**Product**
A small DC worm gear motor with a threaded output shaft. It runs a nut slowly along the screw, or turns a hub clamped between two nuts.

**Who needs it and why**
Makers of vents, locks, feeders and small lifts need slow, strong movement that stays put when the power is off. They want one unit to bolt on, with no clutch or brake to add.

**Performance**
- 12 V DC, 2 W motor, reversed by swapping polarity; customers solder on their own leads
- 23 rpm without load, 0.37 N·m rated torque
- Moves 10 kg along the screw, either way
- Holds its load with the supply off
- Survives a jammed nut at full voltage, pushing or pulling
- Gears bear 2.35 N·m at the output, so that slower versions can share them

**Interfaces**
- Output: M8 × 1.25 right-hand screw, standing 33 mm out of the housing
- At least 18 mm of travel for a standard M8 nut
- Existing brackets: four M3 screws on 18 × 33 mm. The output is centred across the 18 mm, 9 mm from the nearer pair

**Limits**
- Length 90 mm over the terminals, width 36 mm
- 30 mm deep behind the bracket
- Mass 200 g

**Environment and service**
- Dry indoor use, intermittent duty
- Greased for life; the grease must stay inside
- A repairer can change the motor with hand tools, without disturbing the gears

**Business**
- 100,000 units a year
- Works cost aim: 12 US dollars, motor included
- Processes and suppliers are open

---

**Where the worm goes**

I start with the motor, because I buy it complete and the rest must fit round it. A bought size 370 brushed motor gives 2 W at 12 V and about 6,000 rpm. Its can is 24.4 mm across, which suits the 30 mm depth if it lies along the bracket. For 23 rpm I need about 261 to 1.

One worm stage can't do that: 261 teeth at module 0.4 make a wheel 104 mm across, and I have 36 mm of width. So spur stages must help, and the question is which end the worm takes. At the output, even a wheel of 15 mm radius would see 2.35 / 0.015 = 157 N on its teeth. In first place, behind 9.5 to 1 of spur gears, a 5.6 mm radius sees only about 44 N. The worm goes first.

The train is 28 × 23/12 × 26/12 × 32/14 = 266 to 1, or 22.6 rpm. The wheels climb in steps from the worm to the cover. The two middle gears stand side by side, which keeps the box to 46 × 32 mm.

**Locking against losing torque**

A single-start worm of module 0.4 and 5 mm pitch diameter would have a lead with a tangent of 0.08. With 20° flanks it would lock when friction exceeds 0.08 × cos 20° = 0.075. A lithium worm-gear grease with MoS2 runs at 0.08 to 0.12, so that is too narrow. On 5.6 mm the lead angle is 4.1°, with a tangent of 0.071, and the worm locks above 0.067. It is then 6.4 mm across, about the most that passes the 6.5 mm hole in the motor wall. Two starts would need friction above 0.13 and would run back.

The price is efficiency: at 0.12 the worm passes on about 0.071 / 0.2 = 36%. With some 86% through the spur meshes, 0.37 N·m asks 0.37 / (266 × 0.36 × 0.86) = 4.5 mN·m of the motor. At stall I expect about 1.26 N·m at that friction and 1.6 N·m at 0.08. I size the parts for 1.35 N·m, between the two, still to be tested.

**Teeth**

At 2.35 N·m the output mesh carries 2.35 / 0.0096 = 245 N and the one before it 158 N. The flank stress there is worst: 475 × √(158 / (2.4 × 6) × 1.46), about 1,900 MPa. Case-hardened steel stands roughly 1,500 × 1.6 = 2,400 MPa for a few loads; unhardened steel does not come close. So the spur gears are 16MnCr5 at 58 HRC.

On each middle gear the pinion starts to mesh only 0.25 mm above the gear's own wheel, which leaves a hob no run-out. Metal injection moulding forms wheel and pinion in one piece, and 100,000 a year pays for the tools. Only the running bores, the output gear's bore and the first pinion's press seat are ground.

The worm is turned C45 and its wheel hobbed brass. The wheel is a plain cylinder without a throat, because the worm must slide in along the wheel's axis at assembly.

**A jammed nut**

At rated torque I estimate that a greased nut pushes the screw with 440 N or pulls it with 330 N. At stall, scaled by 1.35 / 0.37, that becomes 1,605 N and 1,204 N. The housing is sized by this, not by the 98 N payload.

Push goes from a 10 mm shoulder on the shaft through a shim to the flange of the lower bush. That bush sits in a saddle between two cross ribs, 10 mm high over the underside, which run to the side walls. Each rib takes 802 N, so the moment is 802 × (29.6 − 6) / 4 = 4,730 N·mm. On a mean section of 2.07 × 10² / 6 = 34.5 mm³ that is 137 MPa. Glass-filled nylon would break or creep. Die-cast aluminium, at about 150 MPa yield, leaves almost nothing. Zinc yields near 220 MPa, casts thin walls, and the 200 g limit allows it. Case and cover are both zinc die castings, with 1.2 mm side walls at the rim and a 1.5 mm floor.

Pull goes from the same shoulder through the output gear to the upper bush and the cover. The cover is 2 mm thick. A 0.5 mm doubler stiffens it between the bush and the nearer mounting bosses, and two lips, up to 3 mm high, run along the sides past those bosses. I estimate up to 180 MPa there, and about 200 MPa in one notch.

The unit hangs from the cover, so push also loads the four M2 cover screws: 401 N each on average, perhaps 550 N on the worst. Class 8.8 has a proof load of 2.07 × 580 = 1,200 N.

Ball bearings would cost more and need more room. Oil-filled flanged bushes take the radial load and the thrust, at 1,605 / 49 = 33 MPa in a jam and 2 MPa under the payload. The cost aim settles it for them.

**Getting the motor out**

If the gear pins were fixed in the case, a motor change would empty the gearbox. I press the three 3 × 16 mm dowels into the cover and let them slip into the case, so the case lifts off with the motor and the gears stay put. Two milled rings round the screws at the motor end locate the halves with 0.02 mm of play.

The motor screws have their heads inside the case. A fixed far wall would block a straight driver, so that wall hangs from the cover as a tongue and the case end is open. The driver reaches the lower screw through a 3.5 mm hole in both ribs.

The upper screw head must also pass the worm wheel as the case goes on. It clears it by 0.29 mm, so the screws can't grip a thicker wall. They clamp only 1.5 to 1.6 mm, and serrated washers are there to keep them from working loose, which a vibration test must confirm.

**Screw shaft and bracket face**

The shaft is turned from free-cutting steel and nickel plated. Its thread is 7.94 mm over the crests, within 6g, and passes through the 8 mm bush. The mounting bosses stand 2 mm high and the bearing collar 1.5 mm, so a flat bracket rests on the bosses alone. Blind caps close the M3 holes inside.

There is no cable: the electrics end at two solder tags 17.6 mm apart.

**Assembly**

The cover lies upside down. Bush and pins are pressed in, then the shaft with its gear, the middle gears, the first pinion with the worm wheel, the spacers, the shim and 1.5 g of grease go in. The worm is pressed onto the motor shaft and the lower bush into the case, and the motor is screwed into the case. The case comes down over the pins while the worm turns its wheel into mesh. Four screws and the label finish it.

**Check against the brief**

- Supply and power: met by the motor's 12 V, 2 W rating. With brushes and magnets it reverses when the polarity is swapped, and customers' leads go on the two tags. I expect about 0.32 A at rated torque.
- Speed: to be tested, because motors vary. A nominal 6,000 rpm gives 22.6 rpm, 23 rounded; it drops under load.
- Rated torque and 10 kg: to be tested; 98 N compares with an estimated 330 N in the weaker direction. With the grease at 0.12 the motor turns at about 4,200 rpm at rated torque and gives 2 W, its full rating.
- 2.35 N·m: to be tested on the whole train; the spur flanks stand it by calculation, but only for a few loads. Their 1,900 MPa is above the 1,500 MPa for long running, so a slower version rated that high needs wider gears. The brass worm wheel's teeth, under 44 N, are still to be worked out.
- Jammed nut: to be tested. The ribs have margin, with at most 137 × 1.6 / 1.35 = 162 MPa. The cover's notch has little, and none if the grease runs at 0.08: it then sees 200 × 1.6 / 1.35 = 237 MPa, against a yield near 220 MPa. So the notch needs a larger radius or the cover a thicker doubler, and the stress a new sum, before release. There are no end stops, and a stalled motor takes about 12 V × 1 A = 12 W and overheats if it is left on, so users should fit limit switches. Those miss a nut that jams in mid-travel, so the motor is bought with a self-resetting PTC fuse in series, a chip that bridges a gap in one terminal. It holds 0.4 A, above the 0.32 A at rated torque, and trips at 0.8 A, below the 1 A at stall. Whether it still holds in a warm motor, and trips before the winding overheats, is to be tested. The chip also carries the arm of one brush, so its joints must last, and stand a customer's soldering iron 5 mm away: to be tested too.
- Holding: to be tested. The worm locks at rest by calculation, with a friction of at least 0.08 against the 0.067 it needs; on 5 mm it would need 0.075. That is still not a wide margin, and vibration can make it creep. A lift driven by a clamped hub could then let its load down, so the unit can't be released for lifts until it has held under vibration. A wider margin takes a finer module, and how deep its smaller teeth must engage has to be worked out; the model doesn't have it.
- Screw: M8, 33 mm above the collar. Nut travel is 28.5 − 6.8 = 21.7 mm with brackets up to 3.4 mm thick: met.
- Bracket pattern: four M3 on 18 × 33 mm, with the output centred across the 18 mm and 9 mm from the nearer pair: met.
- Size: 81 mm long, 32 mm wide and 26.8 mm deep, against 90, 36 and 30 mm: met.
- Mass: 160 g nominal; the pieces add up to an estimated 172 g. Both are under 200 g: met either way.
- Motor change: met only if the spare motor comes with its worm pressed on. Then it takes four cover screws and two motor screws, once the unit is off its bracket.
- Grease: the box is closed but has no gasket or shaft seal, and a seam of 0.15 to 0.2 mm runs round the tongue. To be tested; if grease gets out, the seam needs sealant and the shaft a seal, which the model doesn't have.
- Duty: to be tested. The worm meshes 8.1 mm beyond the motor's bush without a tip bearing, and I will watch its wear. Dry indoor air suits bare zinc, the nickel-plated shaft and greased steel gears.
- Volume: casting dies, gear moulds and automatic lathes suit 100,000 a year.
- Cost: not costed; prices for all pieces and the assembly have to be added up against the 12 dollars. A motor of stock size, sintered bushes, castings and one-piece gears serve it; the fuse built into the motor adds to it.

design.py (build123d, millimetres) builds the pieces and their assembly, and ends with product, the parts list, where each made piece names the folder of its shop programs. Its other words: bodies: what moves as one, the first standing still; joins: how the copies of a body hold; joints: a tree, each at 0 in the pose drawn; couples: gears, screws, belts and cables; cables: drawn only; order: each copy with the way it comes from, and how far; show: about six seconds of the product at work; stands: false if it is held, hung or bolted down; mounted: what a wall, door or bench holds; carries: the load of its use; yearly: how many are made in a year; spec: the ratings, loads, sizes and flows of such a product; drives: what moves each axis; tools: tool points with their payload. Part 1 of 2:

FILE: design.py
"""Worm gear motor: 12 V, 23 rpm, self-locking, with an M8 x 33 screw shaft."""

import math
from typing import NamedTuple

from build123d import *


# The output axis is x = y = 0. Heights are from the underside of the case.

# Gearbox
box_length, box_width, box_height = 46, 32, 21.5
output_from_end = 15
corner_r, foot_r, edge_r = 2.2, 0.4, 0.3
cover_t = 2
wall, side_wall, floor_t = 1.5, 1.2, 1.5
draft_out, draft_in, draft_boss = 0.7, 1.4, 4
root_r, floor_r, nook_r = 0.4, 0.5, 1  # inside corners of the castings
lead_in = 0.3
end_x = -output_from_end
motor_x = end_x + box_length
rim_z = box_height - cover_t
seam = 0.15  # round the tongue
tongue_t, tongue_short = 1.7, 0.2  # thickness at its root, gap under its tip
sill_t, sill_h = 1.2, 1  # a ridge on the floor backs the tongue's tip
sill_x = end_x + tongue_t - (rim_z - floor_t) * math.tan(math.radians(draft_in)) + seam
rib_x, rib_t, rib_z = 7.3, 2.3, 10  # two cross ribs take the screw's push from the rear bush to the side walls
lip_w, lip_h, lip_end_x = 1.2, 3, 13  # two lips and a doubler under the cover take the screw's pull to the mounting bosses
doubler_t, doubler_end_x, doubler_ramp = 0.5, 17.3, 1
web_t, web_z = 1.3, 6  # ties the pin bosses together
dish_d, dish_depth = 13, 0.2  # in the underside

# Cover screws: three in corners, the fourth set back from the motor
post_r, spigot_post_r = 2, 2.2
post_set_back = 10.5
post_y = box_width / 2 - corner_r
posts = [(end_x + corner_r, post_y), (end_x + corner_r, -post_y), (motor_x - corner_r, -post_y), (motor_x - post_set_back, post_y)]
cover_screw_d, cover_screw_pitch, cover_screw_length = 2, 0.4, 8
cover_screw_head_d, cover_screw_rim = 3.6, 0.3
cross_d, cross_w, cross_depth = 2.2, 0.5, 1.1
cover_screw_hole_d, cover_screw_sink_d = 2.2, 3.5
post_thread_depth, post_drill_depth = 6.6, 7.8
open_posts, spigot_posts = posts[:2], posts[2:]  # a ring round each screw at the motor end locates the cover in its post
spigot_seat_d, spigot_seat_depth, spigot_h, spigot_play, spigot_chamfer = 3.2, 1.1, 1, 0.02, 0.2
spigot_d = spigot_seat_d - spigot_play

# Mounting face of the 370 worm frame: four M3 on 18 x 33
mount_along, mount_across, mount_from_end = 33, 18, 6
mounts = [(end_x + mount_from_end + dx, side * mount_across / 2) for dx in (0, mount_along) for side in (1, -1)]
boss_d, boss_h = 7.4, 2
mount_d, mount_pitch = 3, 0.5
mount_thread_depth, mount_drill_depth = 4, 4.9
cap_d, cap_h = 4.6, 2.3  # closes each mounting hole inside
collar_d, collar_h = 13, 1.5
pad_length, pad_width = 15.5, 5.4
boss_z, collar_z = box_height + boss_h, box_height + collar_h

# Size 370 motor: 6.45 pilot hub, two M3 on 17
motor_y, motor_drop = 2, 12.5
motor_z = box_height - motor_drop
motor_d, motor_length = 24.4, 31
motor_clock = 60  # the gap between the magnets, up from +y
hub_d, hub_h, pilot_d = 6.45, 1.7, 6.5
motor_screw_d, motor_screw_pitch, motor_screw_length, motor_screw_hole_d = 3, 0.5, 4, 3.5
motor_screw_circle, motor_screw_angle = 17, -30
head_seat_w, head_seat_wall, head_seat_r, head_seat_below = 7.2, 1, 0.5, 3.3  # flats for the heads, with the least draft, sunk so that the upper head passes the worm wheel
lock_washer_bore, lock_washer_d, lock_washer_t = 3.2, 6, 0.4  # DIN 6798 A, under each motor screw
lock_washer_teeth, lock_washer_slit_w, lock_washer_slit_depth = 9, 0.2, 0.8


class Gear(NamedTuple):
    module: float
    teeth: int
    shift: float = 0
    helix: float = 0

    @property
    def pitch_r(self):
        return self.module * self.teeth / 2 / math.cos(math.radians(self.helix))

    @property
    def tip_r(self):
        return self.pitch_r + self.module * (1 + self.shift)

    @property
    def root_r(self):
        return self.tip_r - 2.25 * self.module


# Gear train: 28 x 23/12 x 26/12 x 32/14 = 266 to 1
# Meshes and pins run in 1.5 g of NLGI 2 lithium worm-gear grease with MoS2 (friction 0.08 to 0.12), which is left out
pressure_angle, backlash, tooth_chamfer = 20, 0.03, 0.15  # backlash of each gear
worm_module, worm_pitch_d = 0.4, 5.6
worm_lead = math.pi * worm_module
lead_angle = math.degrees(math.atan(worm_module / worm_pitch_d))  # 4.1 degrees: it locks at rest above a friction of 0.067, though vibration can make it creep
worm_d, worm_root_d = worm_pitch_d + 2 * worm_module, worm_pitch_d - 2.5 * worm_module
worm_root_land = worm_lead / 2 + backlash - 2.5 * worm_module * math.tan(math.radians(pressure_angle))
worm_length, worm_hub_d, worm_hub_length = 6.8, 3.6, 2.2
wheels = {"A": Gear(worm_module, 28, helix=lead_angle), "B": Gear(0.5, 23, -0.3), "C": Gear(0.5, 26, -0.3), "output": Gear(0.6, 32, -0.3)}
pinions = {"A": Gear(0.5, 12, 0.3), "B": Gear(0.5, 12, 0.3), "C": Gear(0.6, 14, 0.3)}
drives_next = {"A": "B", "B": "C", "C": "output"}
spacing = {n: pinions[n].pitch_r + wheels[after].pitch_r for n, after in drives_next.items()}

# B and C stand side by side under the pad, A beside the worm
pad_x = math.sqrt(spacing["C"] ** 2 - (spacing["B"] / 2) ** 2)
a_y = motor_y - worm_pitch_d / 2 - wheels["A"].pitch_r
a_x = pad_x + math.sqrt(spacing["A"] ** 2 - (a_y + spacing["B"] / 2) ** 2)
centres = {"A": (a_x, a_y), "B": (pad_x, -spacing["B"] / 2), "C": (pad_x, spacing["B"] / 2), "output": (0, 0)}

# The wheels climb from the worm to the cover
face = {"A": 2.4, "B": 2.2, "C": 2.4, "output": 3}
wheel_gap, end_play = 0.25, 0.15  # the end play lies between spot-faced seats
wheel_z = {"A": motor_z - face["A"] / 2}
for stage, after in drives_next.items():
    wheel_z[after] = wheel_z[stage] + face[stage] + wheel_gap
pinion_length = {n: face[n] + wheel_gap + face[after] for n, after in drives_next.items()}
wheel_bore = {"A": 5.5, "output": 8.5}  # B and C are one piece with their pinions
gear_hub_d, gear_hub_length, gear_hub_r = 13, 4.5, 0.6  # holds the output gear square
gear_hub_z = wheel_z["output"] - gear_hub_length
press_grip, running_play = 0.03, 0.03
gear_play = 0.05  # on the pins; pressing the worm wheel on takes under 0.01 of it
journal_play = 0.06  # plating and the closing of the pressed bushes take about 0.03 of it

# Gear pins: pressed into the cover, a slip fit in the case, so that the case lifts off with the motor
pin_d, pin_length, pin_grip, pin_fit, pin_headroom = 3, 16, 5, 0.02, 0.3
seat_wall, seat_skin = 0.9, 0.8
ream_stock, ream_short, seat_stock = 0.2, 0.5, 0.3
spacer_d, spacer_bore, spacer_length = 4.8, 3.1, 3.5
lower_seat_z = {n: wheel_z[n] - spacer_length for n in pinions}
upper_seat_z = {n: wheel_z[n] + pinion_length[n] + end_play for n in pinions}
pin_top = {n: min(upper_seat_z[n] + pin_grip, collar_z - seat_skin - ream_short) for n in pinions}
upper_seat_depth = {n: pin_top[n] - upper_seat_z[n] for n in pinions}
lower_seat_depth = {n: lower_seat_z[n] - (pin_top[n] - pin_length) + pin_headroom for n in pinions}

# Output shaft: ISO M8 x 1.25, right-hand, 6g
screw_d, screw_pitch, screw_length = 8, 1.25, 33
screw_major_d, screw_root_d, screw_root_land = screw_d - journal_play, 6.4, 0.2  # it passes through the front bush
tip_chamfer, neck_h, relief_d, relief_w = 0.6, 2.6, 6.3, 1.3
tip_z, neck_z = collar_z + screw_length, collar_z + neck_h
shoulder_d, journal_d, journal_length = 10, 5, 4
knurl_pitch, knurl_length, knurl_grip, land_grip = 0.5, 4, 0.08, 0.02  # DIN 82 RAA 0.5 under the gear's teeth, a plain land in its hub
knurl_growth = knurl_pitch / 2
front_shim_t, front_shim_d, rear_shim_t, rear_shim_d = 0.2, 12, 0.3, 10
gear_top_z = wheel_z["output"] + face["output"]

# Oil-filled sintered bushes: the flanges face the gear and take the screw's thrust
front_bush_d, front_sink_d = 10, 9.2
bush_length, flange_t, front_flange_d, rear_bush_d, rear_flange_d = 4, 1, 12, 8, 11
flange_recess_d, saddle_w, saddle_z, rear_seat_d, rear_seat_z, rear_seat_depth = 12.4, 12, 5, 11.3, 5.3, 3.1
front_bush_z = gear_top_z + front_shim_t + end_play
rear_bush_top = rear_seat_z + flange_t
tail_z = rear_bush_top + rear_shim_t

# Blank label
label_length, label_height, label_r, label_t = 25, 15, 2, 0.1
label_x, label_z = 7.5, 10.6

# Motor can; along the motor, z runs from its front face to the rear and x between the magnets
can_t, can_corner_r = 0.8, 1.5  # wall
band_d, band_w = 24.6, 2.2
notch_w, notch_depth, stake_w, stake_depth = 4.5, 1, 1.6, 0.4
notch_angle, stake_angle = -10, 33  # the tags lie in line with the notch
stop_from, stop_knee, stop_to, stop_depth = 8.2, 13.1, 18, 1.1  # long lances beside the magnets
stop_root_angle, stop_cut_angle = 5, 17
lance_z, lance_angle, lance_r, lance_depth = 2.8, 24, 2.7, 0.6  # short lances in front of the magnets
can_r = motor_d / 2
bore_r = can_r - can_t
collar_tap_d, collar_tap_length = 4.4, 2.4
hub_hole_d, hub_r, ledge_arc, ledge_length = 3.2, 0.5, 14, 1.4

# Inside and rear of the motor
magnet_z, magnet_length, magnet_t, magnet_arc = 3.2, 18, 2.8, 142
rotor_shaft_d, motor_bush_d, motor_bush_length = 2, 5, 2.2
core_z, core_length, air_gap, core_hub_d, arm_w, shoe_t, shoe_arc = 5.6, 14, 0.4, 5, 2.6, 1.2, 100
core_r = bore_r - magnet_t - air_gap
insulator_t, sleeve_d = 0.5, 3.6
coil_from, coil_to, coil_build, coil_lead_d = 2.9, 6.2, 1.7, 0.25
commutator_z, commutator_length, commutator_d, bar_t, bar_arc = 22.6, 5.4, 4.4, 0.4, 104
varistor_d, varistor_t, tang_r, tang_w, tang_t = 8.4, 0.7, 4.6, 0.9, 0.3
motor_washer_d, motor_washer_t, rotor_play = 4.2, 0.3, 0.1
plate_z, plate_t, plate_r = 30.1, 0.6, 11.7
rear_hub_d, rear_hub_h, rear_hub_hole_d = 6.4, 2.4, 2.6
hub_step_d, hub_step_h = 7.6, 0.4
stipple_pitch, stipple_w, stipple_depth = 1.1, 0.3, 0.05  # coined to flatten the end plate
carrier_t, carrier_depth, carrier_wall, carrier_hole_d = 1, 5.6, 0.9, 8.6
tag_r, tag_w, tag_t, tag_out, tag_tip_r, tag_hole_d, tag_hole_from_tip = 8.8, 2, 0.3, 4, 0.8, 1, 1.3
window_length, window_w, peg_d, peg_r, peg_angle = 6.4, 3, 2.4, 9.6, 32
vent_d, vent_r, vent_angle = 1.4, 6.5, 115
slit_r, slit_w, slit_arc = 4.6, 0.8, 60
brush_z, brush_w, brush_length, leaf_t, leaf_knee = 26.4, 2, 2.4, 0.15, 1
fuse_z, fuse_length, fuse_w, fuse_t = 25.8, 3.2, 2.5, 0.8  # a PTC chip bridges a gap in one terminal
fuse_gap_z, fuse_gap = 27.6, 0.4

lift = band_d / 2 - motor_z  # the can hangs below the case
ON_FLOOR = (Align.CENTER, Align.CENTER, Align.MIN)
HANGING = (Align.CENTER, Align.CENTER, Align.MAX)


def slope(degrees):
    return math.tan(math.radians(degrees))


def polar(r, degrees):
    return r * math.cos(math.radians(degrees)), r * math.sin(math.radians(degrees))


def level(shapes, z):
    """The edges or faces that lie flat at height z."""
    return shapes.filter_by(lambda s: abs(s.bounding_box().min.Z - z) < 1e-3 and abs(s.bounding_box().max.Z - z) < 1e-3)


def half_section(points):
    """A turned outline of (radius, z) points, to revolve about z."""
    with BuildSketch(Plane.XZ) as section:
        with BuildLine():
            Polyline(*points, close=True)
        make_face()
    return section.sketch


def sector(inner_r, outer_r, arc, middle=0):
    """Part of a ring, arc degrees wide."""
    angles = (middle - arc / 2, middle, middle + arc / 2)
    with BuildSketch() as ring:
        with BuildLine():
            inner = ThreePointArc(*(polar(inner_r, a) for a in angles))
            outer = ThreePointArc(*(polar(outer_r, a) for a in angles))
            Line(inner @ 0, outer @ 0)
            Line(inner @ 1, outer @ 1)
        make_face()
    return ring.sketch


def tapped_hole(d, pitch, thread_depth, drill_depth):
    """A blind tapped hole down from z = 0, with its countersink and drill point."""
    r, core = d / 2, (d - pitch) / 2
    mouth = r + pitch / 2
    with BuildPart() as hole:
        revolve(half_section([(0, 0), (mouth, 0), (r, r - mouth), (r, -thread_depth), (core, -thread_depth), (core, -drill_depth), (0, -drill_depth - core / slope(59))]), Axis.Z)
    return hole.part


def reamed_seat(d, depth, nominal):
    """A blind reamed seat down from z = 0, with its lead-in and flat-bottomed pilot."""
    r, pilot = d / 2, (nominal - ream_stock) / 2
    with BuildPart() as seat:
        revolve(half_section([(0, 0), (r + lead_in, 0), (r, -lead_in), (r, -depth), (pilot, -depth), (pilot, -depth - ream_short), (0, -depth - ream_short)]), Axis.Z)
    return seat.part


def helical_groove(root_d, land, angle, lead, outer_d):
    """One right-hand turn of a thread's groove, starting on +x at z = 0."""
    inner, outer = root_d / 2, outer_d / 2 + 0.05
    mouth = land / 2 + (outer - inner) * slope(angle / 2)
    section = half_section([(inner, -land / 2), (outer, -mouth), (outer, mouth), (inner, land / 2)])
    with BuildPart() as groove:
        with BuildLine() as path:
            Helix(lead, lead, inner)
        sweep(section, path.line, is_frenet=True)
    return groove.part


# ---------------------------------------------------------------- castings

motor_face = Plane((motor_x, motor_y, motor_z), x_dir=(0, 1, 0), z_dir=(1, 0, 0))
motor_screws = [polar(motor_screw_circle / 2, motor_screw_angle + turn) for turn in (0, 180)]
motor_screw_hole_depths = [motor_x + rib_x + rib_t, 2 * wall]  # the lower hole runs on through both ribs, for a straight driver


def room_outline():
    """The inside of the case at its rim, open at the far end between two posts."""
    start, end = end_x - wall, motor_x - wall
    with BuildSketch() as outline:
        with Locations(((start + end) / 2, 0)):
            Rectangle(end - start, box_width - 2 * side_wall)
        with Locations(*open_posts):
            Circle(post_r, mode=Mode.SUBTRACT)
            Rectangle(2 * corner_r, 2 * post_r, align=(Align.MAX, Align.CENTER), mode=Mode.SUBTRACT)
        with Locations(*spigot_posts):
            Circle(spigot_post_r, mode=Mode.SUBTRACT)
        fillet(outline.vertices().filter_by(lambda v: abs(abs(v.Y) - box_width / 2 + side_wall) < 1e-3 or abs(v.X - end) < 1e-3), nook_r)
    return outline.sketch


def case_room():
    """The hollow of the case, with the flats for the heads of the motor screws."""
    with BuildPart() as room:
        extrude(Plane.XY.offset(rim_z) * room_outline(), rim_z - floor_t, dir=(0, 0, -1))
        draft(room.faces().filter_by(Axis.Z, reverse=True), Plane.XY.offset(rim_z).reverse(), draft_in)
        fillet(level(room.edges(), floor_t).filter_by(lambda e: e.center().X > end_x - 1), floor_r)
        for u, v in motor_screws:
            with BuildSketch(Plane.XY.offset(rim_z)):
                with Locations((motor_x - head_seat_wall, motor_y + u)):
                    RectangleRounded(2 * wall, head_seat_w, head_seat_r, align=(Align.MAX, Align.CENTER))
            extrude(amount=max(floor_t, motor_z + v - head_seat_below) - rim_z, taper=draft_out)
    return room.part


def case_body(stock=0):
    """The case without its holes, with stock on its seats. The motor face is square; the other sides have draft."""
    floor = Plane.XY.offset(floor_t / 2)
    with BuildPart() as case:
        with Locations((end_x, 0, 0)):
            Box(box_length, box_width, rim_z, align=(Align.MIN, Align.CENTER, Align.MIN))
        draft(case.faces().filter_by(Axis.Z, reverse=True).sort_by(Axis.X)[:3], Plane.XY.offset(rim_z).reverse(), draft_out)
        fillet(case.edges().group_by(Axis.Z)[1], corner_r)
        fillet(level(case.edges(), 0), foot_r)
        add(case_room(), mode=Mode.SUBTRACT)

        # Cross ribs with the saddle of the rear bush between them, the sill, and the pin bosses with their web
        with BuildSketch(floor):
            with GridLocations(2 * rib_x, 0, 2, 1):
                Rectangle(rib_t, box_width - side_wall)
        extrude(amount=rib_z - floor_t / 2, taper=draft_in)
        fillet(case.edges(Select.NEW), root_r)
        with BuildSketch(floor):
            Rectangle(2 * rib_x, saddle_w)
        extrude(amount=saddle_z - floor_t / 2, taper=draft_in)
        fillet(case.edges(Select.NEW), root_r)
        with BuildSketch(Plane.XY.offset(saddle_z)):
            Circle(rear_seat_d / 2)
        extrude(amount=rear_seat_z + stock - saddle_z, taper=draft_boss)
        with BuildSketch(floor):
            with Locations((sill_x, 0)):
                Rectangle(sill_t, 2 * post_y, align=(Align.MIN, Align.CENTER))
        extrude(amount=sill_h + floor_t / 2, taper=draft_in)
        fillet(case.edges(Select.NEW).filter_by(lambda e: e.center().X > sill_x + sill_t / 2 and e.center().Z < floor_t + sill_h - 0.01), root_r)
        for n in pinions:
            height = lower_seat_z[n] + stock - floor_t / 2
            with BuildSketch(floor):
                with Locations(centres[n]):
                    Circle(pin_d / 2 + seat_wall + height * slope(draft_in))
            extrude(amount=height, taper=draft_in)
            fillet(case.edges(Select.NEW), floor_r)
        with BuildSketch(floor):
            with Locations((pad_x, 0)):
                Rectangle(web_t, spacing["B"])
        extrude(amount=web_z - floor_t / 2, taper=draft_in)
        fillet(case.edges(Select.NEW), root_r)
        with BuildSketch():
            Circle(dish_d / 2)
        extrude(amount=dish_depth, taper=30, mode=Mode.SUBTRACT)
    return case.part


def make_case():
    with BuildPart() as case:
        add(case_body())
        with Locations(motor_face):
            CounterSinkHole(pilot_d / 2, pilot_d / 2 + lead_in, 2 * wall, 90)
            for screw, depth in zip(motor_screws, motor_screw_hole_depths):
                with Locations(screw):
                    Cylinder(motor_screw_hole_d / 2, depth, align=HANGING, mode=Mode.SUBTRACT)
        with Locations(*[(x, y, rim_z) for x, y in posts]):
            add(tapped_hole(cover_screw_d, cover_screw_pitch, post_thread_depth, post_drill_depth), mode=Mode.SUBTRACT)
        with Locations(*[(x, y, rim_z) for x, y in spigot_posts]):
            add(reamed_seat(spigot_seat_d, spigot_seat_depth, spigot_seat_d), mode=Mode.SUBTRACT)
        with Locations((0, 0, rear_seat_z)):
            add(reamed_seat(rear_bush_d, rear_seat_depth, rear_bush_d), mode=Mode.SUBTRACT)
        for n in pinions:
            with Locations((*centres[n], lower_seat_z[n])):
                add(reamed_seat(pin_d + running_play, lower_seat_depth[n], pin_d), mode=Mode.SUBTRACT)
    return case.part


def hanging_boss(d, height, taper):
    """A drafted boss down from z = 0, with a rounded root."""
    r = d / 2
    with BuildPart() as boss:
        with BuildSketch(Plane.XZ) as section:
            with BuildLine():
                Polyline((0, root_r), (r + root_r, root_r), (r + root_r, 0.02), (r, 0.02), (r - height * slope(taper), -height), (0, -height), close=True)
            make_face()
            fillet(section.vertices().sort_by_distance((r, 0, 0))[0], edge_r)
        revolve(axis=Axis.Z)
    return boss.part


def cover_tongue():
    """The far end wall, which hangs from the cover, with the lips that run on from its edges and the doubler between them."""
    half, drop = post_y - post_r - seam, rim_z - floor_t - tongue_short
    lean = slope(draft_in)
    with BuildPart() as tongue:
        with BuildSketch(Plane.XZ):
            with BuildLine():
                Polyline(
                    (end_x, rim_z), (end_x + drop * slope(draft_out), rim_z - drop), (end_x + tongue_t - drop * lean, rim_z - drop),
                    (end_x + tongue_t - doubler_t * lean, rim_z - doubler_t), (doubler_end_x - doubler_ramp, rim_z - doubler_t), (doubler_end_x, rim_z), close=True,
                )
            make_face()
        extrude(amount=half, both=True)
        for side in (1, -1):
            with BuildSketch(Plane.XZ.offset(side * half)):
                with BuildLine():
                    Polyline((end_x + tongue_t / 2, rim_z), (end_x + tongue_t / 2, rim_z - lip_h), (0, rim_z - lip_h), (lip_end_x, rim_z - 2 * doubler_t), (lip_end_x + doubler_ramp, rim_z), close=True)
                make_face()
            extrude(amount=lip_w, dir=(0, side, 0))
        draft(tongue.faces().filter_by(Axis.Y), Plane.XY.offset(rim_z).reverse(), draft_in)
        fillet(tongue.edges().group_by(Axis.Z)[0].filter_by(Axis.X), root_r + 0.1)
        fillet(level(tongue.edges(), rim_z - doubler_t).filter_by(lambda e: abs(e.center().Y) < half - lip_w / 2 and e.center().X < lip_end_x - doubler_ramp), root_r)
    return tongue.part


def ceiling_z(x):
    """The inner face of the cover."""
    return rim_z - doubler_t if x < doubler_end_x else rim_z


def cover_body(stock=0):
    """The cover without its holes, with stock on its seats."""
    underside = Plane.XY.offset(rim_z)
    with BuildPart() as cover:
        with BuildSketch(underside):
            with Locations((end_x + box_length / 2, 0)):
                RectangleRounded(box_length, box_width, corner_r)
        extrude(amount=cover_t, taper=draft_in)
        fillet(level(cover.edges(), box_height), edge_r)

        # Mounting bosses, bearing collar, and the pad over the pins of B and C
        with BuildSketch(Plane.XY.offset(box_height)):
            with Locations(*mounts):
                Circle(boss_d / 2)
        extrude(amount=boss_h, taper=draft_boss)
        with BuildSketch(Plane.XY.offset(box_height)):
            Circle(collar_d / 2)
            with Locations((pad_x, 0)):
                SlotOverall(pad_length, pad_width, rotation=90)
        extrude(amount=collar_h, taper=draft_boss)
        fillet(level(cover.edges(), boss_z) + level(cover.edges(), collar_z), edge_r + 0.1)
        fillet([e for w in level(cover.faces(), box_height)[0].inner_wires() for e in w.edges()], edge_r)
        add(cover_tongue())

        # Caps under the mounting holes, pin bosses and locating rings
        for x, y in mounts:
            with Locations((x, y, ceiling_z(x))):
                add(hanging_boss(cap_d, ceiling_z(x) - rim_z + cap_h, draft_boss))
        for n in pinions:
            root_z = max(ceiling_z(centres[n][0]), upper_seat_z[n] + 2 * edge_r)
            height = root_z - upper_seat_z[n]
            with Locations((*centres[n], root_z)):
                add(hanging_boss(pin_d + 2 * (seat_wall + height * slope(draft_in)), height + stock, draft_in))
        with BuildSketch(underside):
            with Locations(*spigot_posts):
                Circle(spigot_d / 2 + stock)
        extrude(amount=-spigot_h, taper=draft_boss if stock else 0)
    return cover.part


def make_cover():
    with BuildPart() as cover:
        add(cover_body())
        chamfer(level(cover.edges(), rim_z - spigot_h), spigot_chamfer)
        with Locations(*[(x, y, box_height) for x, y in posts]):
            CounterSinkHole(cover_screw_hole_d / 2, cover_screw_sink_d / 2, cover_t + spigot_h, 90)
        with Locations(*[(x, y, boss_z) for x, y in mounts]):
            add(tapped_hole(mount_d, mount_pitch, mount_thread_depth, mount_drill_depth), mode=Mode.SUBTRACT)
        with Locations(Plane.XY.offset(front_bush_z + flange_t).reverse()):
            Cylinder(flange_recess_d / 2, flange_t, align=ON_FLOOR, mode=Mode.SUBTRACT)
            CounterSinkHole(front_bush_d / 2, front_bush_d / 2 + lead_in, bush_length, 90)
        for n in pinions:
            with Locations(Plane((*centres[n], upper_seat_z[n]), z_dir=(0, 0, -1))):
                add(reamed_seat(pin_d - pin_fit, upper_seat_depth[n], pin_d), mode=Mode.SUBTRACT)
    return cover.part


# ---------------------------------------------------------------- gears


def tooth_gaps(gear):
    """The involute gaps of a gear, the first on +x."""
    alpha = math.radians(pressure_angle)
    base_r = gear.pitch_r * math.cos(alpha)
    width = gear.module * (math.pi / 2 - 2 * gear.shift * math.tan(alpha)) + backlash

    def half_angle(r):
        roll = math.acos(min(base_r / r, 1))
        return math.degrees(width / 2 / gear.pitch_r + math.tan(roll) - roll - math.tan(alpha) + alpha)

    low, high = gear.root_r + 0.25 * gear.module, gear.tip_r + 0.1 * gear.module
    radii = [low + (high - low) * k / 6 for k in range(7)]
    with BuildSketch() as gap:
        with BuildLine():
            left = Spline(*[polar(r, half_angle(r)) for r in radii])
            right = Spline(*[polar(r, -half_angle(r)) for r in radii])
            ThreePointArc(left @ 0, (gear.root_r, 0), right @ 0)
            ThreePointArc(left @ 1, (high, 0), right @ 1)
        make_face()
    with BuildSketch() as gaps:
        with PolarLocations(0, gear.teeth):
            add(gap.sketch)
    return gaps.sketch


def ring_outline(bore, steps, mouths, edge):
    """A bored blank from z = 0: steps are (diameter, top), mouths the bore's chamfers below and above."""
    points, low = [(bore / 2 + mouths[0], 0)], 0
    for k, (d, high) in enumerate(steps):
        r = d / 2
        points += [(r - edge, low), (r, low + edge)] if k == 0 or steps[k - 1][0] < d else [(r, low)]
        points += [(r, high - edge), (r - edge, high)] if k == len(steps) - 1 or steps[k + 1][0] < d else [(r, high)]
        low = high
    return points + [(bore / 2 + mouths[1], low), (bore / 2, low - mouths[1]), (bore / 2, mouths[0])]


worm_wheel_steps = [(2 * wheels["A"].tip_r, face["A"])]


def make_worm_wheel():
    """Helical, at the lead angle of the worm. It has no throat: the brass beds in to the worm during the test run."""
    gear, width = wheels["A"], face["A"]
    twist = math.degrees(2 * width * slope(gear.helix) / gear.pitch_r)
    with BuildPart() as wheel:
        revolve(half_section(ring_outline(wheel_bore["A"], worm_wheel_steps, (lead_in, lead_in), tooth_chamfer)), Axis.Z)
        for gap in tooth_gaps(gear).faces():
            start = Location((0, 0, -width / 2), (0, 0, -twist / 2)) * gap
            add(Solid.extrude_linear_with_rotation(start, (0, 0, 0), (0, 0, 2 * width), twist), mode=Mode.SUBTRACT)
    return wheel.part


def bored(bore, length, mouth):
    """The inside of a gear's half section, from its top down to z = 0."""
    return [(bore / 2 + mouth, length), (bore / 2, length - mouth), (bore / 2, mouth), (bore / 2 + mouth, 0)]


def chamfered_tip(r, z, way=1):
    """The outer corner of a gear's half section at its upper end (1) or its lower end (-1)."""
    return [(r, z - way * tooth_chamfer), (r - tooth_chamfer, z)][::way]


def make_pinion_a(stock=0):
    """Its teeth run on, cut down to low splines, through the worm wheel."""
    tip, spline, length = pinions["A"].tip_r, (wheel_bore["A"] + press_grip) / 2 + stock, pinion_length["A"]
    outside = [*chamfered_tip(spline, 0, -1), (spline, face["A"]), (tip, face["A"]), *chamfered_tip(tip, length)]
    with BuildPart() as pinion:
        revolve(half_section(outside + bored(pin_d + gear_play - 2 * stock, length, tooth_chamfer + stock)), Axis.Z)
        extrude(tooth_gaps(pinions["A"]), length, dir=(0, 0, 1), mode=Mode.SUBTRACT)
    return pinion.part


def stepped_gear(n, stock):
    """Wheel and pinion in one piece, with stock in the bore."""
    wheel_r, pinion_r, length = wheels[n].tip_r, pinions[n].tip_r, pinion_length[n]
    outside = [(wheel_r, 0), *chamfered_tip(wheel_r, face[n]), (pinion_r, face[n]), *chamfered_tip(pinion_r, length)]
    with BuildPart() as gear:
        revolve(half_section(outside + bored(pin_d + gear_play - 2 * stock, length, tooth_chamfer + stock)), Axis.Z)
        extrude(tooth_gaps(wheels[n]), face[n], dir=(0, 0, 1), mode=Mode.SUBTRACT)
        extrude(Plane.XY.offset(face[n]) * tooth_gaps(pinions[n]), length - face[n], dir=(0, 0, 1), mode=Mode.SUBTRACT)
    return gear.part


def make_gear_b(stock=0):
    return stepped_gear("B", stock)


def make_gear_c(stock=0):
    return stepped_gear("C", stock)


output_gear_length = gear_hub_length + face["output"]


def make_output_gear(stock=0):
    """Its hub is pressed onto the shaft's land, against the shoulder."""
    tip, hub = wheels["output"].tip_r, gear_hub_d / 2
    outside = [*chamfered_tip(hub - gear_hub_length * slope(draft_out), 0, -1), (hub, gear_hub_length), *chamfered_tip(tip, gear_hub_length, -1), (tip, output_gear_length)]
    with BuildPart() as gear:
        revolve(half_section(outside + bored(wheel_bore["output"] - 2 * stock, output_gear_length, lead_in + stock)), Axis.Z)
        fillet(level(gear.edges(), gear_hub_length).sort_by(SortBy.RADIUS)[0], gear_hub_r)
        extrude(tooth_gaps(wheels["output"]), output_gear_length, dir=(0, 0, 1), mode=Mode.SUBTRACT)
    return gear.part


worm_steps = [(worm_d, worm_length), (worm_hub_d, worm_length + worm_hub_length)]


def make_worm():
    """One start, right-hand; the groove crosses +x at the middle of the thread."""
    groove = helical_groove(worm_root_d, worm_root_land, 2 * pressure_angle, worm_lead, worm_d)
    with BuildPart() as worm:
        revolve(half_section(ring_outline(rotor_shaft_d, worm_steps, (lead_in, lead_in), lead_in)), Axis.Z)
        for turn in range(-4, 4):
            with Locations((0, 0, worm_length / 2 + turn * worm_lead)):
                add(groove, mode=Mode.SUBTRACT)
    return worm.part


# ---------------------------------------------------------------- shaft, spacer, label

front_journal_d, rear_journal_d = screw_d - journal_play, journal_d - journal_play
land_d = wheel_bore["output"] + land_grip
knurl_blank_d = wheel_bore["output"] + knurl_grip - knurl_growth
gear_seat_top = gear_top_z - 0.1
knurl_z = gear_seat_top - knurl_length
shaft_foot_z = tail_z - journal_length
shaft_tail = [  # below the gear
    (rear_journal_d / 2 - lead_in, shaft_foot_z),
    (rear_journal_d / 2, shaft_foot_z + lead_in),
    (rear_journal_d / 2, tail_z),
    (shoulder_d / 2 - tooth_chamfer, tail_z),
    (shoulder_d / 2, tail_z + tooth_chamfer),
]
shaft_head = [
    (shoulder_d / 2, gear_hub_z),
    (land_d / 2, gear_hub_z),
    (land_d / 2, knurl_z - lead_in),
    (knurl_blank_d / 2, knurl_z),
    (knurl_blank_d / 2, gear_seat_top - lead_in),
    (front_journal_d / 2, gear_seat_top),
    (front_journal_d / 2, neck_z - lead_in),
    (front_journal_d / 2 - lead_in, neck_z),
    (relief_d / 2, neck_z),
    (relief_d / 2, neck_z + relief_w),
    (screw_major_d / 2, neck_z + relief_w),
    (screw_major_d / 2, tip_z - tip_chamfer),
    (screw_major_d / 2 - tip_chamfer, tip_z),
]
thread_start_z = neck_z + relief_w / 2


def make_output_shaft():
    """The M8 feed screw, with two journals, and a land and a knurl for the output gear."""
    # The knurl is drawn smooth, at its blank; its crests rise by knurl_growth, to knurl_grip over the gear's bore
    groove = helical_groove(screw_root_d, screw_root_land, 60, screw_pitch, screw_major_d)
    with BuildPart() as shaft:
        revolve(half_section([(0, shaft_foot_z), *shaft_tail, *shaft_head, (0, tip_z)]), Axis.Z)
        for turn in range(math.ceil((tip_z - thread_start_z) / screw_pitch) + 1):
            with Locations((0, 0, thread_start_z + turn * screw_pitch)):
                add(groove, mode=Mode.SUBTRACT)
    return shaft.part


def make_spacer():
    """A brass sleeve under each stepped gear."""
    with BuildPart() as sleeve:
        Cylinder(spacer_d / 2, spacer_length, align=ON_FLOOR)
        chamfer(sleeve.edges().filter_by(GeomType.CIRCLE), tooth_chamfer)
        Hole(spacer_bore / 2)
    return sleeve.part


def make_label():
    with BuildPart() as label:
        with BuildSketch():
            RectangleRounded(label_length, label_height, label_r)
        extrude(amount=label_t)
    return label.part


# ---------------------------------------------------------------- standard parts


def make_gear_pin():  # ISO 8734, m6
    with BuildPart() as pin:
        Cylinder(pin_d / 2, pin_length, align=ON_FLOOR)
        chamfer(pin.edges().filter_by(GeomType.CIRCLE), pin_d / 10)
    return pin.part


def make_front_bush():
    steps = [(front_flange_d, flange_t), (front_bush_d + press_grip, bush_length)]
    with BuildPart() as bush:
        revolve(half_section(ring_outline(screw_d, steps, (lead_in, (front_sink_d - screw_d) / 2), tooth_chamfer)), Axis.Z)
    return bush.part


def make_rear_bush():
    steps = [(rear_bush_d + press_grip, bush_length - flange_t), (rear_flange_d, bush_length)]
    with BuildPart() as bush:
        revolve(half_section(ring_outline(journal_d, steps, (lead_in, lead_in), tooth_chamfer)), Axis.Z)
    return bush.part


def washer(bore, d, t):
    with BuildPart() as ring:
        Cylinder(d / 2, t, align=ON_FLOOR)
        Hole(bore / 2)
    return ring.part


def make_front_shim():
    return washer(screw_d + 0.1, front_shim_d, front_shim_t)


def make_rear_shim():
    return washer(journal_d + 0.1, rear_shim_d, rear_shim_t)


cover_screw_head_h = cover_screw_rim + (cover_screw_head_d - cover_screw_d) / 2


def make_cover_screw():
    """Countersunk, with a cross recess; the top of the head is z = 0."""
    r, head, tip = cover_screw_d / 2, cover_screw_head_d / 2, cover_screw_pitch * 0.6
    with BuildPart() as screw:
        revolve(half_section([(0, 0), (head, 0), (head, -cover_screw_rim), (r, -cover_screw_head_h), (r, tip - cover_screw_length), (r - tip, -cover_screw_length), (0, -cover_screw_length)]), Axis.Z)
        fillet(level(screw.edges(), 0), cover_screw_rim / 2)
        for wing in (Plane.XZ, Plane.YZ):
            with BuildSketch(wing):
                Polygon((-cross_d / 2, 0), (-cross_w * 0.6, -cross_depth), (cross_w * 0.6, -cross_depth), (cross_d / 2, 0), align=None)
            extrude(amount=cross_w / 2, both=True, mode=Mode.SUBTRACT)
        Cone(cross_w * 0.4, cross_w * 1.2, cross_depth - 0.1, align=HANGING, mode=Mode.SUBTRACT)
    return screw.part


def make_motor_screw():
    head_r, crown_r, dome_r, rim_h, head_h, socket, socket_depth, tip = 2.85, 1.15, 3.5, 0.25, 1.65, 2, 1.1, 0.35
    r = motor_screw_d / 2
    with BuildPart() as screw:
        with BuildSketch(Plane.XZ):
            with BuildLine():
                Polyline((crown_r, head_h), (0, head_h), (0, -motor_screw_length), (r - tip, -motor_screw_length), (r, tip - motor_screw_length), (r, 0), (head_r, 0), (head_r, rim_h))
                RadiusArc((head_r, rim_h), (crown_r, head_h), -dome_r)
            make_face()
        revolve(axis=Axis.Z)
        with BuildSketch(Plane.XY.offset(head_h)):
            RegularPolygon(socket / 2, 6, major_radius=False)
        extrude(amount=-socket_depth, mode=Mode.SUBTRACT)
    return screw.part


def make_lock_washer():
    # Its twisted teeth bite into the head and the case; they are drawn pressed flat
    with BuildPart() as ring:
        add(washer(lock_washer_bore, lock_washer_d, lock_washer_t))
        with PolarLocations(lock_washer_d / 2, lock_washer_teeth):
            Box(2 * lock_washer_slit_depth, lock_washer_slit_w, lock_washer_t, align=ON_FLOOR, mode=Mode.SUBTRACT)
    return ring.part


# ---------------------------------------------------------------- the bought 370 motor

can_holes = [polar(motor_screw_circle / 2, motor_screw_angle - motor_clock + turn) for turn in (0, 180)]
front_motor_bush_z = can_t / 2 - hub_h
rear_motor_bush_z = plate_z + rear_hub_h - motor_bush_length
rotor_tip_z = a_x - worm_length / 2 - motor_x
rotor_end_z = plate_z + plate_t + rear_hub_h + 0.3
core_end_z = core_z + core_length
pegs = [polar(peg_r, turn + side * peg_angle) for turn in (0, 180) for side in (1, -1)]


def magnet_stop(side):
    """The hollow of a long lance: it falls from its root to a cut edge, which tapers to lead the magnet in."""
    root, cut = polar(can_r, side * stop_root_angle), polar(can_r - stop_depth, side * stop_cut_angle)
    with BuildPart() as hollow:
        with BuildSketch(Plane.XY.offset(stop_from)):
            with BuildLine():
                Polyline(root, cut, (can_r + 1, cut[1] + side), (can_r + 1, root[1]), close=True)
            make_face()
        extrude(amount=stop_to - stop_from, dir=(0, 0, 1))
        with BuildSketch(Plane.YZ):
            with BuildLine():
                Polyline((cut[1] + side * 0.4, stop_knee), (root[1] + side * 0.8, stop_to), (side * can_r, stop_to), (side * can_r, stop_knee), close=True)
            make_face()
        extrude(amount=motor_d, dir=(1, 0, 0), mode=Mode.SUBTRACT)
    return hollow.part


def make_motor_can():
    band_z = motor_length - band_w
    outline = [
        (hub_hole_d / 2, -hub_h), (hub_d / 2, -hub_h), (hub_d / 2, 0), (can_r, 0),
        (can_r, band_z - (band_d - motor_d)), (band_d / 2, band_z), (band_d / 2, motor_length),
        (plate_r, motor_length), (plate_r, plate_z), (bore_r, plate_z), (bore_r, can_t),
        (motor_bush_d / 2, can_t), (motor_bush_d / 2, front_motor_bush_z), (hub_hole_d / 2, front_motor_bush_z),
    ]
    with BuildPart() as lance:
        with Locations((can_r + lance_r - lance_depth, 0, lance_z)):
            Sphere(lance_r)
        split(bisect_by=Plane.XY.offset(lance_z), keep=Keep.BOTTOM)
    with BuildPart() as can:
        revolve(half_section(outline), Axis.Z)
        for z, r, bend in ((0, can_r, can_corner_r), (can_t, bore_r, can_corner_r - can_t), (-hub_h, hub_d / 2, hub_r)):
            fillet(level(can.edges(), z).filter_by(lambda e: abs(e.radius - r) < 1e-3), bend)
        with Locations(*can_holes):
            Cylinder(collar_tap_d / 2, collar_tap_length, align=ON_FLOOR)
            Cylinder(motor_screw_d / 2, collar_tap_length, align=ON_FLOOR, mode=Mode.SUBTRACT)
        for turn in (0, 180):
            for side in (1, -1):
                cut_side = 90 - magnet_arc / 2
                ridge = sector(bore_r - stop_depth, bore_r + 0.1, cut_side - stop_root_angle, turn + side * (cut_side + stop_root_angle) / 2)
                extrude(Plane.XY.offset(stop_from - 0.4) * ridge, stop_to - stop_from + 0.8, dir=(0, 0, 1))
                add(magnet_stop(side), rotation=(0, 0, turn), mode=Mode.SUBTRACT)
                ledge = sector(bore_r - lance_depth, bore_r + 0.1, ledge_arc, turn + side * lance_angle)
                extrude(Plane.XY.offset(magnet_z) * ledge, ledge_length, dir=(0, 0, -1))
                add(lance.part, rotation=(0, 0, turn + side * lance_angle), mode=Mode.SUBTRACT)

        # The rim has one keying notch and is staked over the end plate at four places
        with Locations(Location((*polar(can_r, notch_angle), motor_length), (0, 0, notch_angle))):
            Box(4 * can_t, notch_w, notch_depth, align=HANGING, mode=Mode.SUBTRACT)
        for turn in range(stake_angle, 360, 90):
            with Locations(Location((*polar(plate_r, turn), motor_length), (0, 0, turn))):
                Box(1, stake_w, motor_length - plate_z - plate_t, align=HANGING)
                with Locations((0.1, 0, 0)):
                    Box(1, stake_w - 0.2, stake_depth, align=(Align.MIN, Align.CENTER, Align.MAX), mode=Mode.SUBTRACT)
    return can.part


def make_magnet():
    with BuildPart() as magnet:
        extrude(sector(bore_r - magnet_t, bore_r, magnet_arc), magnet_length, dir=(0, 0, 1))
    return magnet.part


def make_motor_bush():
    return washer(rotor_shaft_d + running_play, motor_bush_d, motor_bush_length)


def make_motor_washer():
    return washer(rotor_shaft_d, motor_washer_d, motor_washer_t)


def plate_openings():
    """Windows for the tags, holes for the carrier's pegs, and vents."""
    with BuildSketch() as openings:
        with PolarLocations(tag_r, 2):
            SlotOverall(window_length, window_w, rotation=90)
        with Locations(*pegs):
            Circle(peg_d / 2)
        with PolarLocations(vent_r, 2, vent_angle):
            Circle(vent_d / 2)
        for turn in (0, 180):
            SlotArc(CenterArc((0, 0), slit_r, turn - slit_arc / 2, slit_arc, mode=Mode.PRIVATE), slit_w)
    return openings.sketch


def make_end_plate():
    top, step = plate_t + rear_hub_h, plate_t + hub_step_h
    openings, across = plate_openings(), round(2 * plate_r / stipple_pitch)
    grid = [spot.position for spot in GridLocations(stipple_pitch, stipple_pitch, across, across)]
    stipples = [p for p in grid if slit_r + slit_w < p.length < plate_r - 2 * stipple_w and openings.distance_to(p) > stipple_w]
    with BuildPart() as plate:
        revolve(half_section([
            (plate_r, 0), (plate_r, plate_t), (hub_step_d / 2, plate_t), (hub_step_d / 2, step), (rear_hub_d / 2, step), (rear_hub_d / 2, top),
            (rear_hub_hole_d / 2, top), (rear_hub_hole_d / 2, rear_hub_h), (motor_bush_d / 2, rear_hub_h), (motor_bush_d / 2, 0),
        ]), Axis.Z)
        fillet(level(plate.edges(), top).sort_by(SortBy.RADIUS)[-1], 2 * hub_r)
        fillet(level(plate.edges(), step).sort_by(SortBy.RADIUS)[-1], edge_r)
        extrude(openings, plate_t, dir=(0, 0, 1), mode=Mode.SUBTRACT)
        with BuildSketch(Plane.XY.offset(plate_t)):
            with Locations(*stipples):
                Rectangle(stipple_w, stipple_w)
        extrude(amount=-stipple_depth, mode=Mode.SUBTRACT)
    return plate.part


def make_brush_carrier():
    """A nylon cup with two posts for the tags; z = 0 lies against the end plate."""
    with BuildPart() as carrier:
        Cylinder(bore_r, carrier_depth, align=HANGING)
        with Locations((0, 0, -carrier_t)):
            Cylinder(bore_r - carrier_wall, carrier_depth, align=HANGING, mode=Mode.SUBTRACT)
        Hole(carrier_hole_d / 2)
        with PolarLocations(tag_r + tag_t / 2, 2):
            Box(2, 2 * tag_w, carrier_depth, align=(Align.MIN, Align.CENTER, Align.MAX))
        with BuildSketch():
            with PolarLocations(tag_r, 2):
                SlotOverall(window_length, window_w, rotation=90)
            with Locations(*pegs):
                Circle(peg_d / 2)
        extrude(amount=plate_t + 0.2)
        with PolarLocations(tag_r, 2):
            Box(tag_t, tag_w, 2 * carrier_depth, mode=Mode.SUBTRACT)
        with PolarLocations(vent_r, 2, vent_angle):
            Hole(vent_d / 2)
    return carrier.part


def make_terminal():
    """A solder tag with the leaf arm that carries its brush."""
    tip, leaf_y = motor_length + tag_out, commutator_d / 2 + brush_length
    foot = brush_z - brush_w / 2
    with BuildPart() as terminal:
        with BuildSketch(Plane.YZ.offset(tag_r - tag_t / 2)) as tag:
            with Locations((0, foot)):
                Rectangle(tag_w, tip - foot, align=(Align.CENTER, Align.MIN))
            fillet(tag.vertices().group_by(Axis.Y)[-1], tag_tip_r)
            with Locations((0, tip - tag_hole_from_tip)):
                Circle(tag_hole_d / 2, mode=Mode.SUBTRACT)
        extrude(amount=tag_t)
        with BuildSketch(Plane.XY.offset(foot)):
            with BuildLine():
                x = tag_r - tag_t / 2
                inner = [(x, 0), (x, leaf_y - leaf_knee), (x - leaf_knee, leaf_y), (-brush_w, leaf_y)]
                outer = [(-brush_w, leaf_y + leaf_t), (x - leaf_knee + leaf_t / 2, leaf_y + leaf_t), (x + leaf_t, leaf_y - leaf_knee + leaf_t / 2), (x + leaf_t, 0)]
                Polyline(*inner, *outer, close=True)
            make_face()
        extrude(amount=brush_w, dir=(0, 0, 1))
    return terminal.part


def make_fused_tag():
    """The solder tag of the fused terminal, above the gap."""
    with BuildPart() as tag:
        add(make_terminal())
        split(bisect_by=Plane.XY.offset(fuse_gap_z + fuse_gap), keep=Keep.TOP)
    return tag.part


def make_fused_leaf():
    """The leaf arm of the fused terminal, below the gap."""
    with BuildPart() as leaf:
        add(make_terminal())
        split(bisect_by=Plane.XY.offset(fuse_gap_z), keep=Keep.BOTTOM)
    return leaf.part


def make_ptc_fuse():
    """Soldered to the tag and the leaf, on their inner side."""
    with BuildPart() as fuse:
        with Locations((tag_r - tag_t / 2, 0, fuse_z)):
            Box(fuse_t, fuse_w, fuse_length, align=(Align.MAX, Align.CENTER, Align.MIN))
    return fuse.part


def make_brush():
    with BuildPart() as brush:
        Box(brush_w, commutator_d / 2 + brush_length, brush_w, align=(Align.CENTER, Align.MIN, Align.CENTER))
        Cylinder(commutator_d / 2, brush_w, mode=Mode.SUBTRACT)
    return brush.part


def make_rotor_shaft():
    """Straight-knurled where the worm sits."""
    with BuildPart() as shaft:
        with Locations((0, 0, rotor_tip_z)):
            Cylinder(rotor_shaft_d / 2, rotor_end_z - rotor_tip_z, align=ON_FLOOR)
        chamfer(level(shaft.edges(), rotor_tip_z), lead_in)
        fillet(level(shaft.edges(), rotor_end_z), hub_r)
        with BuildSketch(Plane.XY.offset(rotor_tip_z + 1)):
            Circle((rotor_shaft_d + pin_fit) / 2)
        extrude(amount=worm_length - 1)
        with BuildSketch(Plane.XY.offset(rotor_tip_z + 1)):
            with PolarLocations(rotor_shaft_d / 2, 10, 18):
                Rectangle(0.12, 0.12, rotation=45)
        extrude(amount=worm_length - 1, mode=Mode.SUBTRACT)
    return shaft.part


def lamination():
    """Three poles, each an arm and a shoe."""
    with BuildSketch() as star:
        Circle(core_hub_d / 2)
        with PolarLocations(0, 3):
            Rectangle(core_r - shoe_t / 2, arm_w, align=(Align.MIN, Align.CENTER))
            add(sector(core_r - shoe_t, core_r, shoe_arc))
        Circle(rotor_shaft_d / 2, mode=Mode.SUBTRACT)
    return star.sketch


def make_rotor_core():
    with BuildPart() as core:
        extrude(lamination(), core_length, dir=(0, 0, 1))
    return core.part


def insulator(sleeve_length):
    with BuildPart() as cheek:
        extrude(lamination(), insulator_t, dir=(0, 0, 1))
        Cylinder(sleeve_d / 2, sleeve_length, align=ON_FLOOR)
        Hole(rotor_shaft_d / 2)
    return cheek.part


front_washer_z = front_motor_bush_z + motor_bush_length + rotor_play
rear_washer_z = rear_motor_bush_z - rotor_play - motor_washer_t


def make_front_insulator():
    return insulator(core_z - front_washer_z - motor_washer_t)


def make_rear_insulator():
    return insulator(commutator_z - core_end_z)


def make_coil():
    """Enamelled wire wound round one pole, with a lead to the tang on each side; z = 0 is the middle of the core."""
    inside = core_length + 2 * insulator_t
    with BuildPart() as coil:
        with BuildSketch(Plane.YZ.offset(coil_from)):
            RectangleRounded(arm_w + 2 * coil_build, inside + 2 * coil_build, coil_build + 0.5)
            Rectangle(arm_w, inside, mode=Mode.SUBTRACT)
        extrude(amount=coil_to - coil_from)
        fillet([e for f in coil.faces().filter_by(Axis.X) for e in f.outer_wire().edges()], 0.7)
        for side in (1, -1):
            with Locations(Rot(0, 0, side * 60) * Location((tang_r - tang_t / 2, -side * tang_w / 2, inside / 2 + coil_lead_d), (side * 90, 0, 0))):
                Cylinder(coil_lead_d / 2, coil_build + 0.5, align=ON_FLOOR)
    return coil.part


def make_commutator_hub():
    r, top = commutator_d / 2, rear_washer_z - commutator_z
    with BuildPart() as hub:
        revolve(half_section([(rotor_shaft_d / 2, 0), (r - bar_t, 0), (r - bar_t, commutator_length), (r, commutator_length), (r, top), (rotor_shaft_d / 2, top)]), Axis.Z)
    return hub.part


def make_commutator_bar():
    """Its tang reaches between two coils and joins their ends."""
    r = commutator_d / 2
    with BuildPart() as bar:
        extrude(sector(r - bar_t, r, bar_arc), commutator_length, dir=(0, 0, 1))
        with Locations((r - bar_t / 2, 0, 0)):
            Box(tang_r - r + bar_t / 2, tang_w, tang_t, align=(Align.MIN, Align.CENTER, Align.MIN))
        with Locations((tang_r, 0, tang_t)):
            Box(tang_t, tang_w, commutator_z + tang_t - core_end_z, align=(Align.MAX, Align.CENTER, Align.MAX))
    return bar.part


def make_varistor_ring():
    return washer(commutator_d, varistor_d, varistor_t)


# ---------------------------------------------------------------- places


def at(x, y, z, turn=0):
    return Location((x, y, z + lift), (0, 0, turn))


def bearing_to(n, other):
    (x0, y0), (x1, y1) = centres[n], centres[other]
    return math.degrees(math.atan2(y1 - y0, x1 - x0))


def meshing_turn(n, wheel_turn):
    """The angle at which pinion n meshes with its wheel, when that stands at wheel_turn."""
    after = drives_next[n]
    pitches = (bearing_to(after, n) - wheel_turn) * wheels[after].teeth / 360
    return bearing_to(n, after) - (0.5 - pitches % 1) * 360 / pinions[n].teeth


gear_turn = {"output": 0}
for stage in "CBA":
    gear_turn[stage] = meshing_turn(stage, gear_turn[drives_next[stage]])


def gear_place(n):
    return at(*centres[n], wheel_z[n], gear_turn[n])


def in_motor(z, turn=0):
    return at(0, 0, 0) * Location(motor_face) * Location((0, 0, z), (0, 0, motor_clock + turn))


def head_seat_place(u, v):
    z = motor_z + v
    return at(motor_x - head_seat_wall - (rim_z - z + motor_screw_d / 2) * slope(draft_out), motor_y + u, z) * Rot(0, -90, 0)


def motor_screw_place(u, v):
    """It engages the whole length of the can's tapped collar; a longer screw would reach the magnets."""
    return head_seat_place(u, v) * Pos(0, 0, lock_washer_t)

cover_screw_z = box_height + cover_screw_rim + (cover_screw_head_d - cover_screw_sink_d) / 2
label_place = at(label_x, (rim_z - label_z) * slope(draft_out) - box_width / 2, label_z) * Rot(90 + draft_out, 0, 0)

if __name__ == "__main__":
    cover_screw, motor_screw, lock_washer = make_cover_screw(), make_motor_screw(), make_lock_washer()
    gear_pin, spacer = make_gear_pin(), make_spacer()
    magnet, motor_bush, motor_washer = make_magnet(), make_motor_bush(), make_motor_washer()
    brush, coil, commutator_bar = make_brush(), make_coil(), make_commutator_bar()
    assembly = Compound(children=[
        at(0, 0, 0) * make_case(),  # Case-1
        at(0, 0, 0) * make_cover(),  # Cover-1
        *[at(x, y, cover_screw_z) * cover_screw for x, y in posts],  # Cover screw
        label_place * make_label(),  # Label-1
        at(0, 0, front_bush_z) * make_front_bush(),  # Front bush-1
        at(0, 0, rear_bush_top - bush_length) * make_rear_bush(),  # Rear bush-1
        at(0, 0, 0) * make_output_shaft(),  # Output shaft-1
        at(0, 0, gear_hub_z, gear_turn["output"]) * make_output_gear(),  # Output gear-1
        at(0, 0, gear_top_z) * make_front_shim(),  # Front shim-1
        at(0, 0, rear_bush_top) * make_rear_shim(),  # Rear shim-1
        *[at(*centres[n], pin_top[n] - pin_length) * gear_pin for n in pinions],  # Gear pin
        *[at(*centres[n], lower_seat_z[n]) * spacer for n in pinions],  # Spacer
        at(*centres["A"], wheel_z["A"], 90 + 180 / wheels["A"].teeth) * make_worm_wheel(),  # Worm wheel-1
        gear_place("A") * make_pinion_a(),  # Pinion A-1
        gear_place("B") * make_gear_b(),  # Gear B-1
        gear_place("C") * make_gear_c(),  # Gear C-1
        in_motor(rotor_tip_z, 180 - motor_clock) * make_worm(),  # Worm-1
        *[motor_screw_place(u, v) * motor_screw for u, v in motor_screws],  # Motor screw
        *[head_seat_place(u, v) * lock_washer for u, v in motor_screws],  # Lock washer
        in_motor(0) * make_motor_can(),  # Motor can-1
        *[in_motor(magnet_z, turn) * magnet for turn in (90, 270)],  # Magnet
        *[in_motor(z) * motor_bush for z in (front_motor_bush_z, rear_motor_bush_z)],  # Motor bush
        in_motor(plate_z, notch_angle) * make_end_plate(),  # End plate-1
        in_motor(plate_z, notch_angle) * make_brush_carrier(),  # Brush carrier-1
        in_motor(0, notch_angle) * make_terminal(),  # Terminal-1
        in_motor(0, notch_angle + 180) * make_fused_tag(),  # Fused tag-1
        in_motor(0, notch_angle + 180) * make_fused_leaf(),  # Fused leaf-1
        in_motor(0, notch_angle + 180) * make_ptc_fuse(),  # PTC fuse-1
        *[in_motor(brush_z, notch_angle + turn) * brush for turn in (0, 180)],  # Brush
        in_motor(0) * make_rotor_shaft(),  # Rotor shaft-1
        in_motor(core_z) * make_rotor_core(),  # Rotor core-1
        in_motor(core_z) * Rot(180, 0, 0) * make_front_insulator(),  # Front insulator-1
        in_motor(core_end_z) * make_rear_insulator(),  # Rear insulator-1
        *[in_motor(core_z + core_length / 2, turn) * coil for turn in (0, 120, 240)],  # Coil
        in_motor(commutator_z) * make_commutator_hub(),  # Commutator hub-1
        *[in_motor(commutator_z, turn) * commutator_bar for turn in (60, 180, 300)],  # Commutator bar
        in_motor(commutator_z + tang_t) * make_varistor_ring(),  # Varistor ring-1
        *[in_motor(z) * motor_washer for z in (front_washer_z, rear_washer_z)],  # Motor washer
    ])


def copies(name, count):
    return [f"{name}-{k + 1}" for k in range(count)]


def made(folder, material, finish):
    return {"folder": folder, "material": material, "finish": finish}


def motor_part(material, finish, grams):
    return {"bought": f"370 brushed DC motor 12 V 2 W {motor_rpm} rpm, with PTC fuse in series (holds 0.4 A, trips at 0.8 A)", "material": material, "finish": finish, "grams": grams}


def hinge(name, point, axis):
    return {"name": name, "type": "hinge", "on": "frame", "moves": name, "at": [point[0], point[1], point[2] + lift], "axis": axis}


UP, DOWN, REAR, FRONT = [0, 0, 1], [0, 0, -1], [1, 0, 0], [-1, 0, 0]
stator = ["Motor can-1", "End plate-1", "Brush carrier-1", *copies("Magnet", 2), *copies("Motor bush", 2), "Terminal-1", "Fused tag-1", "Fused leaf-1", "PTC fuse-1", *copies("Brush", 2)]
armature = ["Rotor shaft-1", "Rotor core-1", "Front insulator-1", "Rear insulator-1", "Commutator hub-1", "Varistor ring-1", *copies("Coil", 3), *copies("Commutator bar", 3), *copies("Motor washer", 2)]
gear_ratio = wheels["A"].teeth * math.prod(wheels[after].teeth / pinions[n].teeth for n, after in drives_next.items())
motor_rpm = 6000  # without load
rated_torque, stall_torque, proof_torque = 0.37, 1.35, 2.35  # the last is the highest of the series: the gears bear it, this motor doesn't give it
payload_kg = 10
rated_push, rated_pull = 440, 330  # of a greased nut at rated torque
stall_push, stall_pull = (round(newtons * stall_torque / rated_torque) for newtons in (rated_push, rated_pull))  # when the nut jams
output_speed, show_seconds = round(motor_rpm / gear_ratio * 360 / 60), 3

product = {
    "name": "Worm gear motor with M8 screw shaft",
    "yearly": 100000,
    "pieces": {
        "Case": made("case", "zinc", "zinc"),
        "Cover": made("cover", "zinc", "zinc"),
        "Label": made("label", "PET", "white plastic"),
        "Output shaft": made("output_shaft", "free-cutting steel 11SMnPb30", "nickel"),
        "Output gear": made("output_gear", "case-hardening steel 16MnCr5", "steel"),
        "Worm": made("worm", "steel C45", "steel"),
        "Worm wheel": made("worm_wheel", "brass C360", "brass"),
        "Pinion A": made("pinion_a", "case-hardening steel 16MnCr5", "steel"),
        "Gear B": made("gear_b", "case-hardening steel 16MnCr5", "steel"),
        "Gear C": made("gear_c", "case-hardening steel 16MnCr5", "steel"),
        "Spacer": made("spacer", "brass C360", "brass"),
        "Gear pin": {"bought": f"ISO 8734 hardened dowel pin {pin_d} x {pin_length}", "material": "bearing steel 100Cr6", "finish": "steel"},
        "Front bush": {"bought": "oil-filled sintered iron-bronze flanged bush 8 x 10 x 4, flange 12 x 1", "material": "sintered steel", "finish": "steel"},
        "Rear bush": {"bought": "oil-filled sintered bronze flanged bush 5 x 8 x 4, flange 11 x 1", "material": "sintered bronze", "finish": "bronze"},
        "Front shim": {"bought": "hardened shim washer 8 x 12 x 0.2", "material": "spring steel", "finish": "steel"},
        "Rear shim": {"bought": "DIN 988 shim washer 5 x 10 x 0.3", "material": "spring steel", "finish": "steel"},
        "Cover screw": {"bought": "ISO 7046-2 countersunk cross-recess screw M2 x 8, class 8.8, with thread-locking patch", "material": "bolt steel 23MnB4", "finish": "nickel",
                        "threads": [{"male": True, "d": cover_screw_d, "pitch": cover_screw_pitch, "from": [0, 0, -cover_screw_head_h], "to": [0, 0, -cover_screw_length]}]},
        "Motor screw": {"bought": "ISO7380 M3x4"},
        "Lock washer": {"bought": "DIN 6798 A serrated lock washer 3.2 x 6 x 0.4", "material": "spring steel", "finish": "zinc steel"},
        "Motor can": {**motor_part("steel DC01", "zinc steel", 17.5),
                      "threads": [{"male": False, "d": motor_screw_d, "pitch": motor_screw_pitch, "from": [x, y, 0], "to": [x, y, collar_tap_length]} for x, y in can_holes]},
        "Magnet": motor_part("ferrite", "dark grey plastic", 6),
        "Motor bush": motor_part("sintered bronze", "bronze", 0.25),
        "End plate": motor_part("galvanised steel DX51D", "zinc steel", 2),
        "Brush carrier": motor_part("PA6-GF30", "light grey plastic", 1),
        "Terminal": motor_part("phosphor bronze", "copper", 0.1),
        "Fused tag": motor_part("phosphor bronze", "copper", 0.035),
        "Fused leaf": motor_part("phosphor bronze", "copper", 0.05),
        "PTC fuse": motor_part("carbon", "black plastic", 0.02),  # a carbon-filled polymer
        "Brush": motor_part("carbon", "black plastic", 0.03),
        "Rotor shaft": motor_part("stainless steel 420", "steel", 1.1),
        "Rotor core": motor_part("silicon steel", "steel", 11),
        "Front insulator": motor_part("PBT-GF30", "white plastic", 0.1),
        "Rear insulator": motor_part("PBT-GF30", "white plastic", 0.1),
        "Coil": motor_part("copper", "copper", 1.8),
        "Commutator hub": motor_part("bakelite", "black plastic", 0.1),
        "Commutator bar": motor_part("copper", "copper", 0.1),
        "Varistor ring": motor_part("ceramic", "dark grey plastic", 0.15),
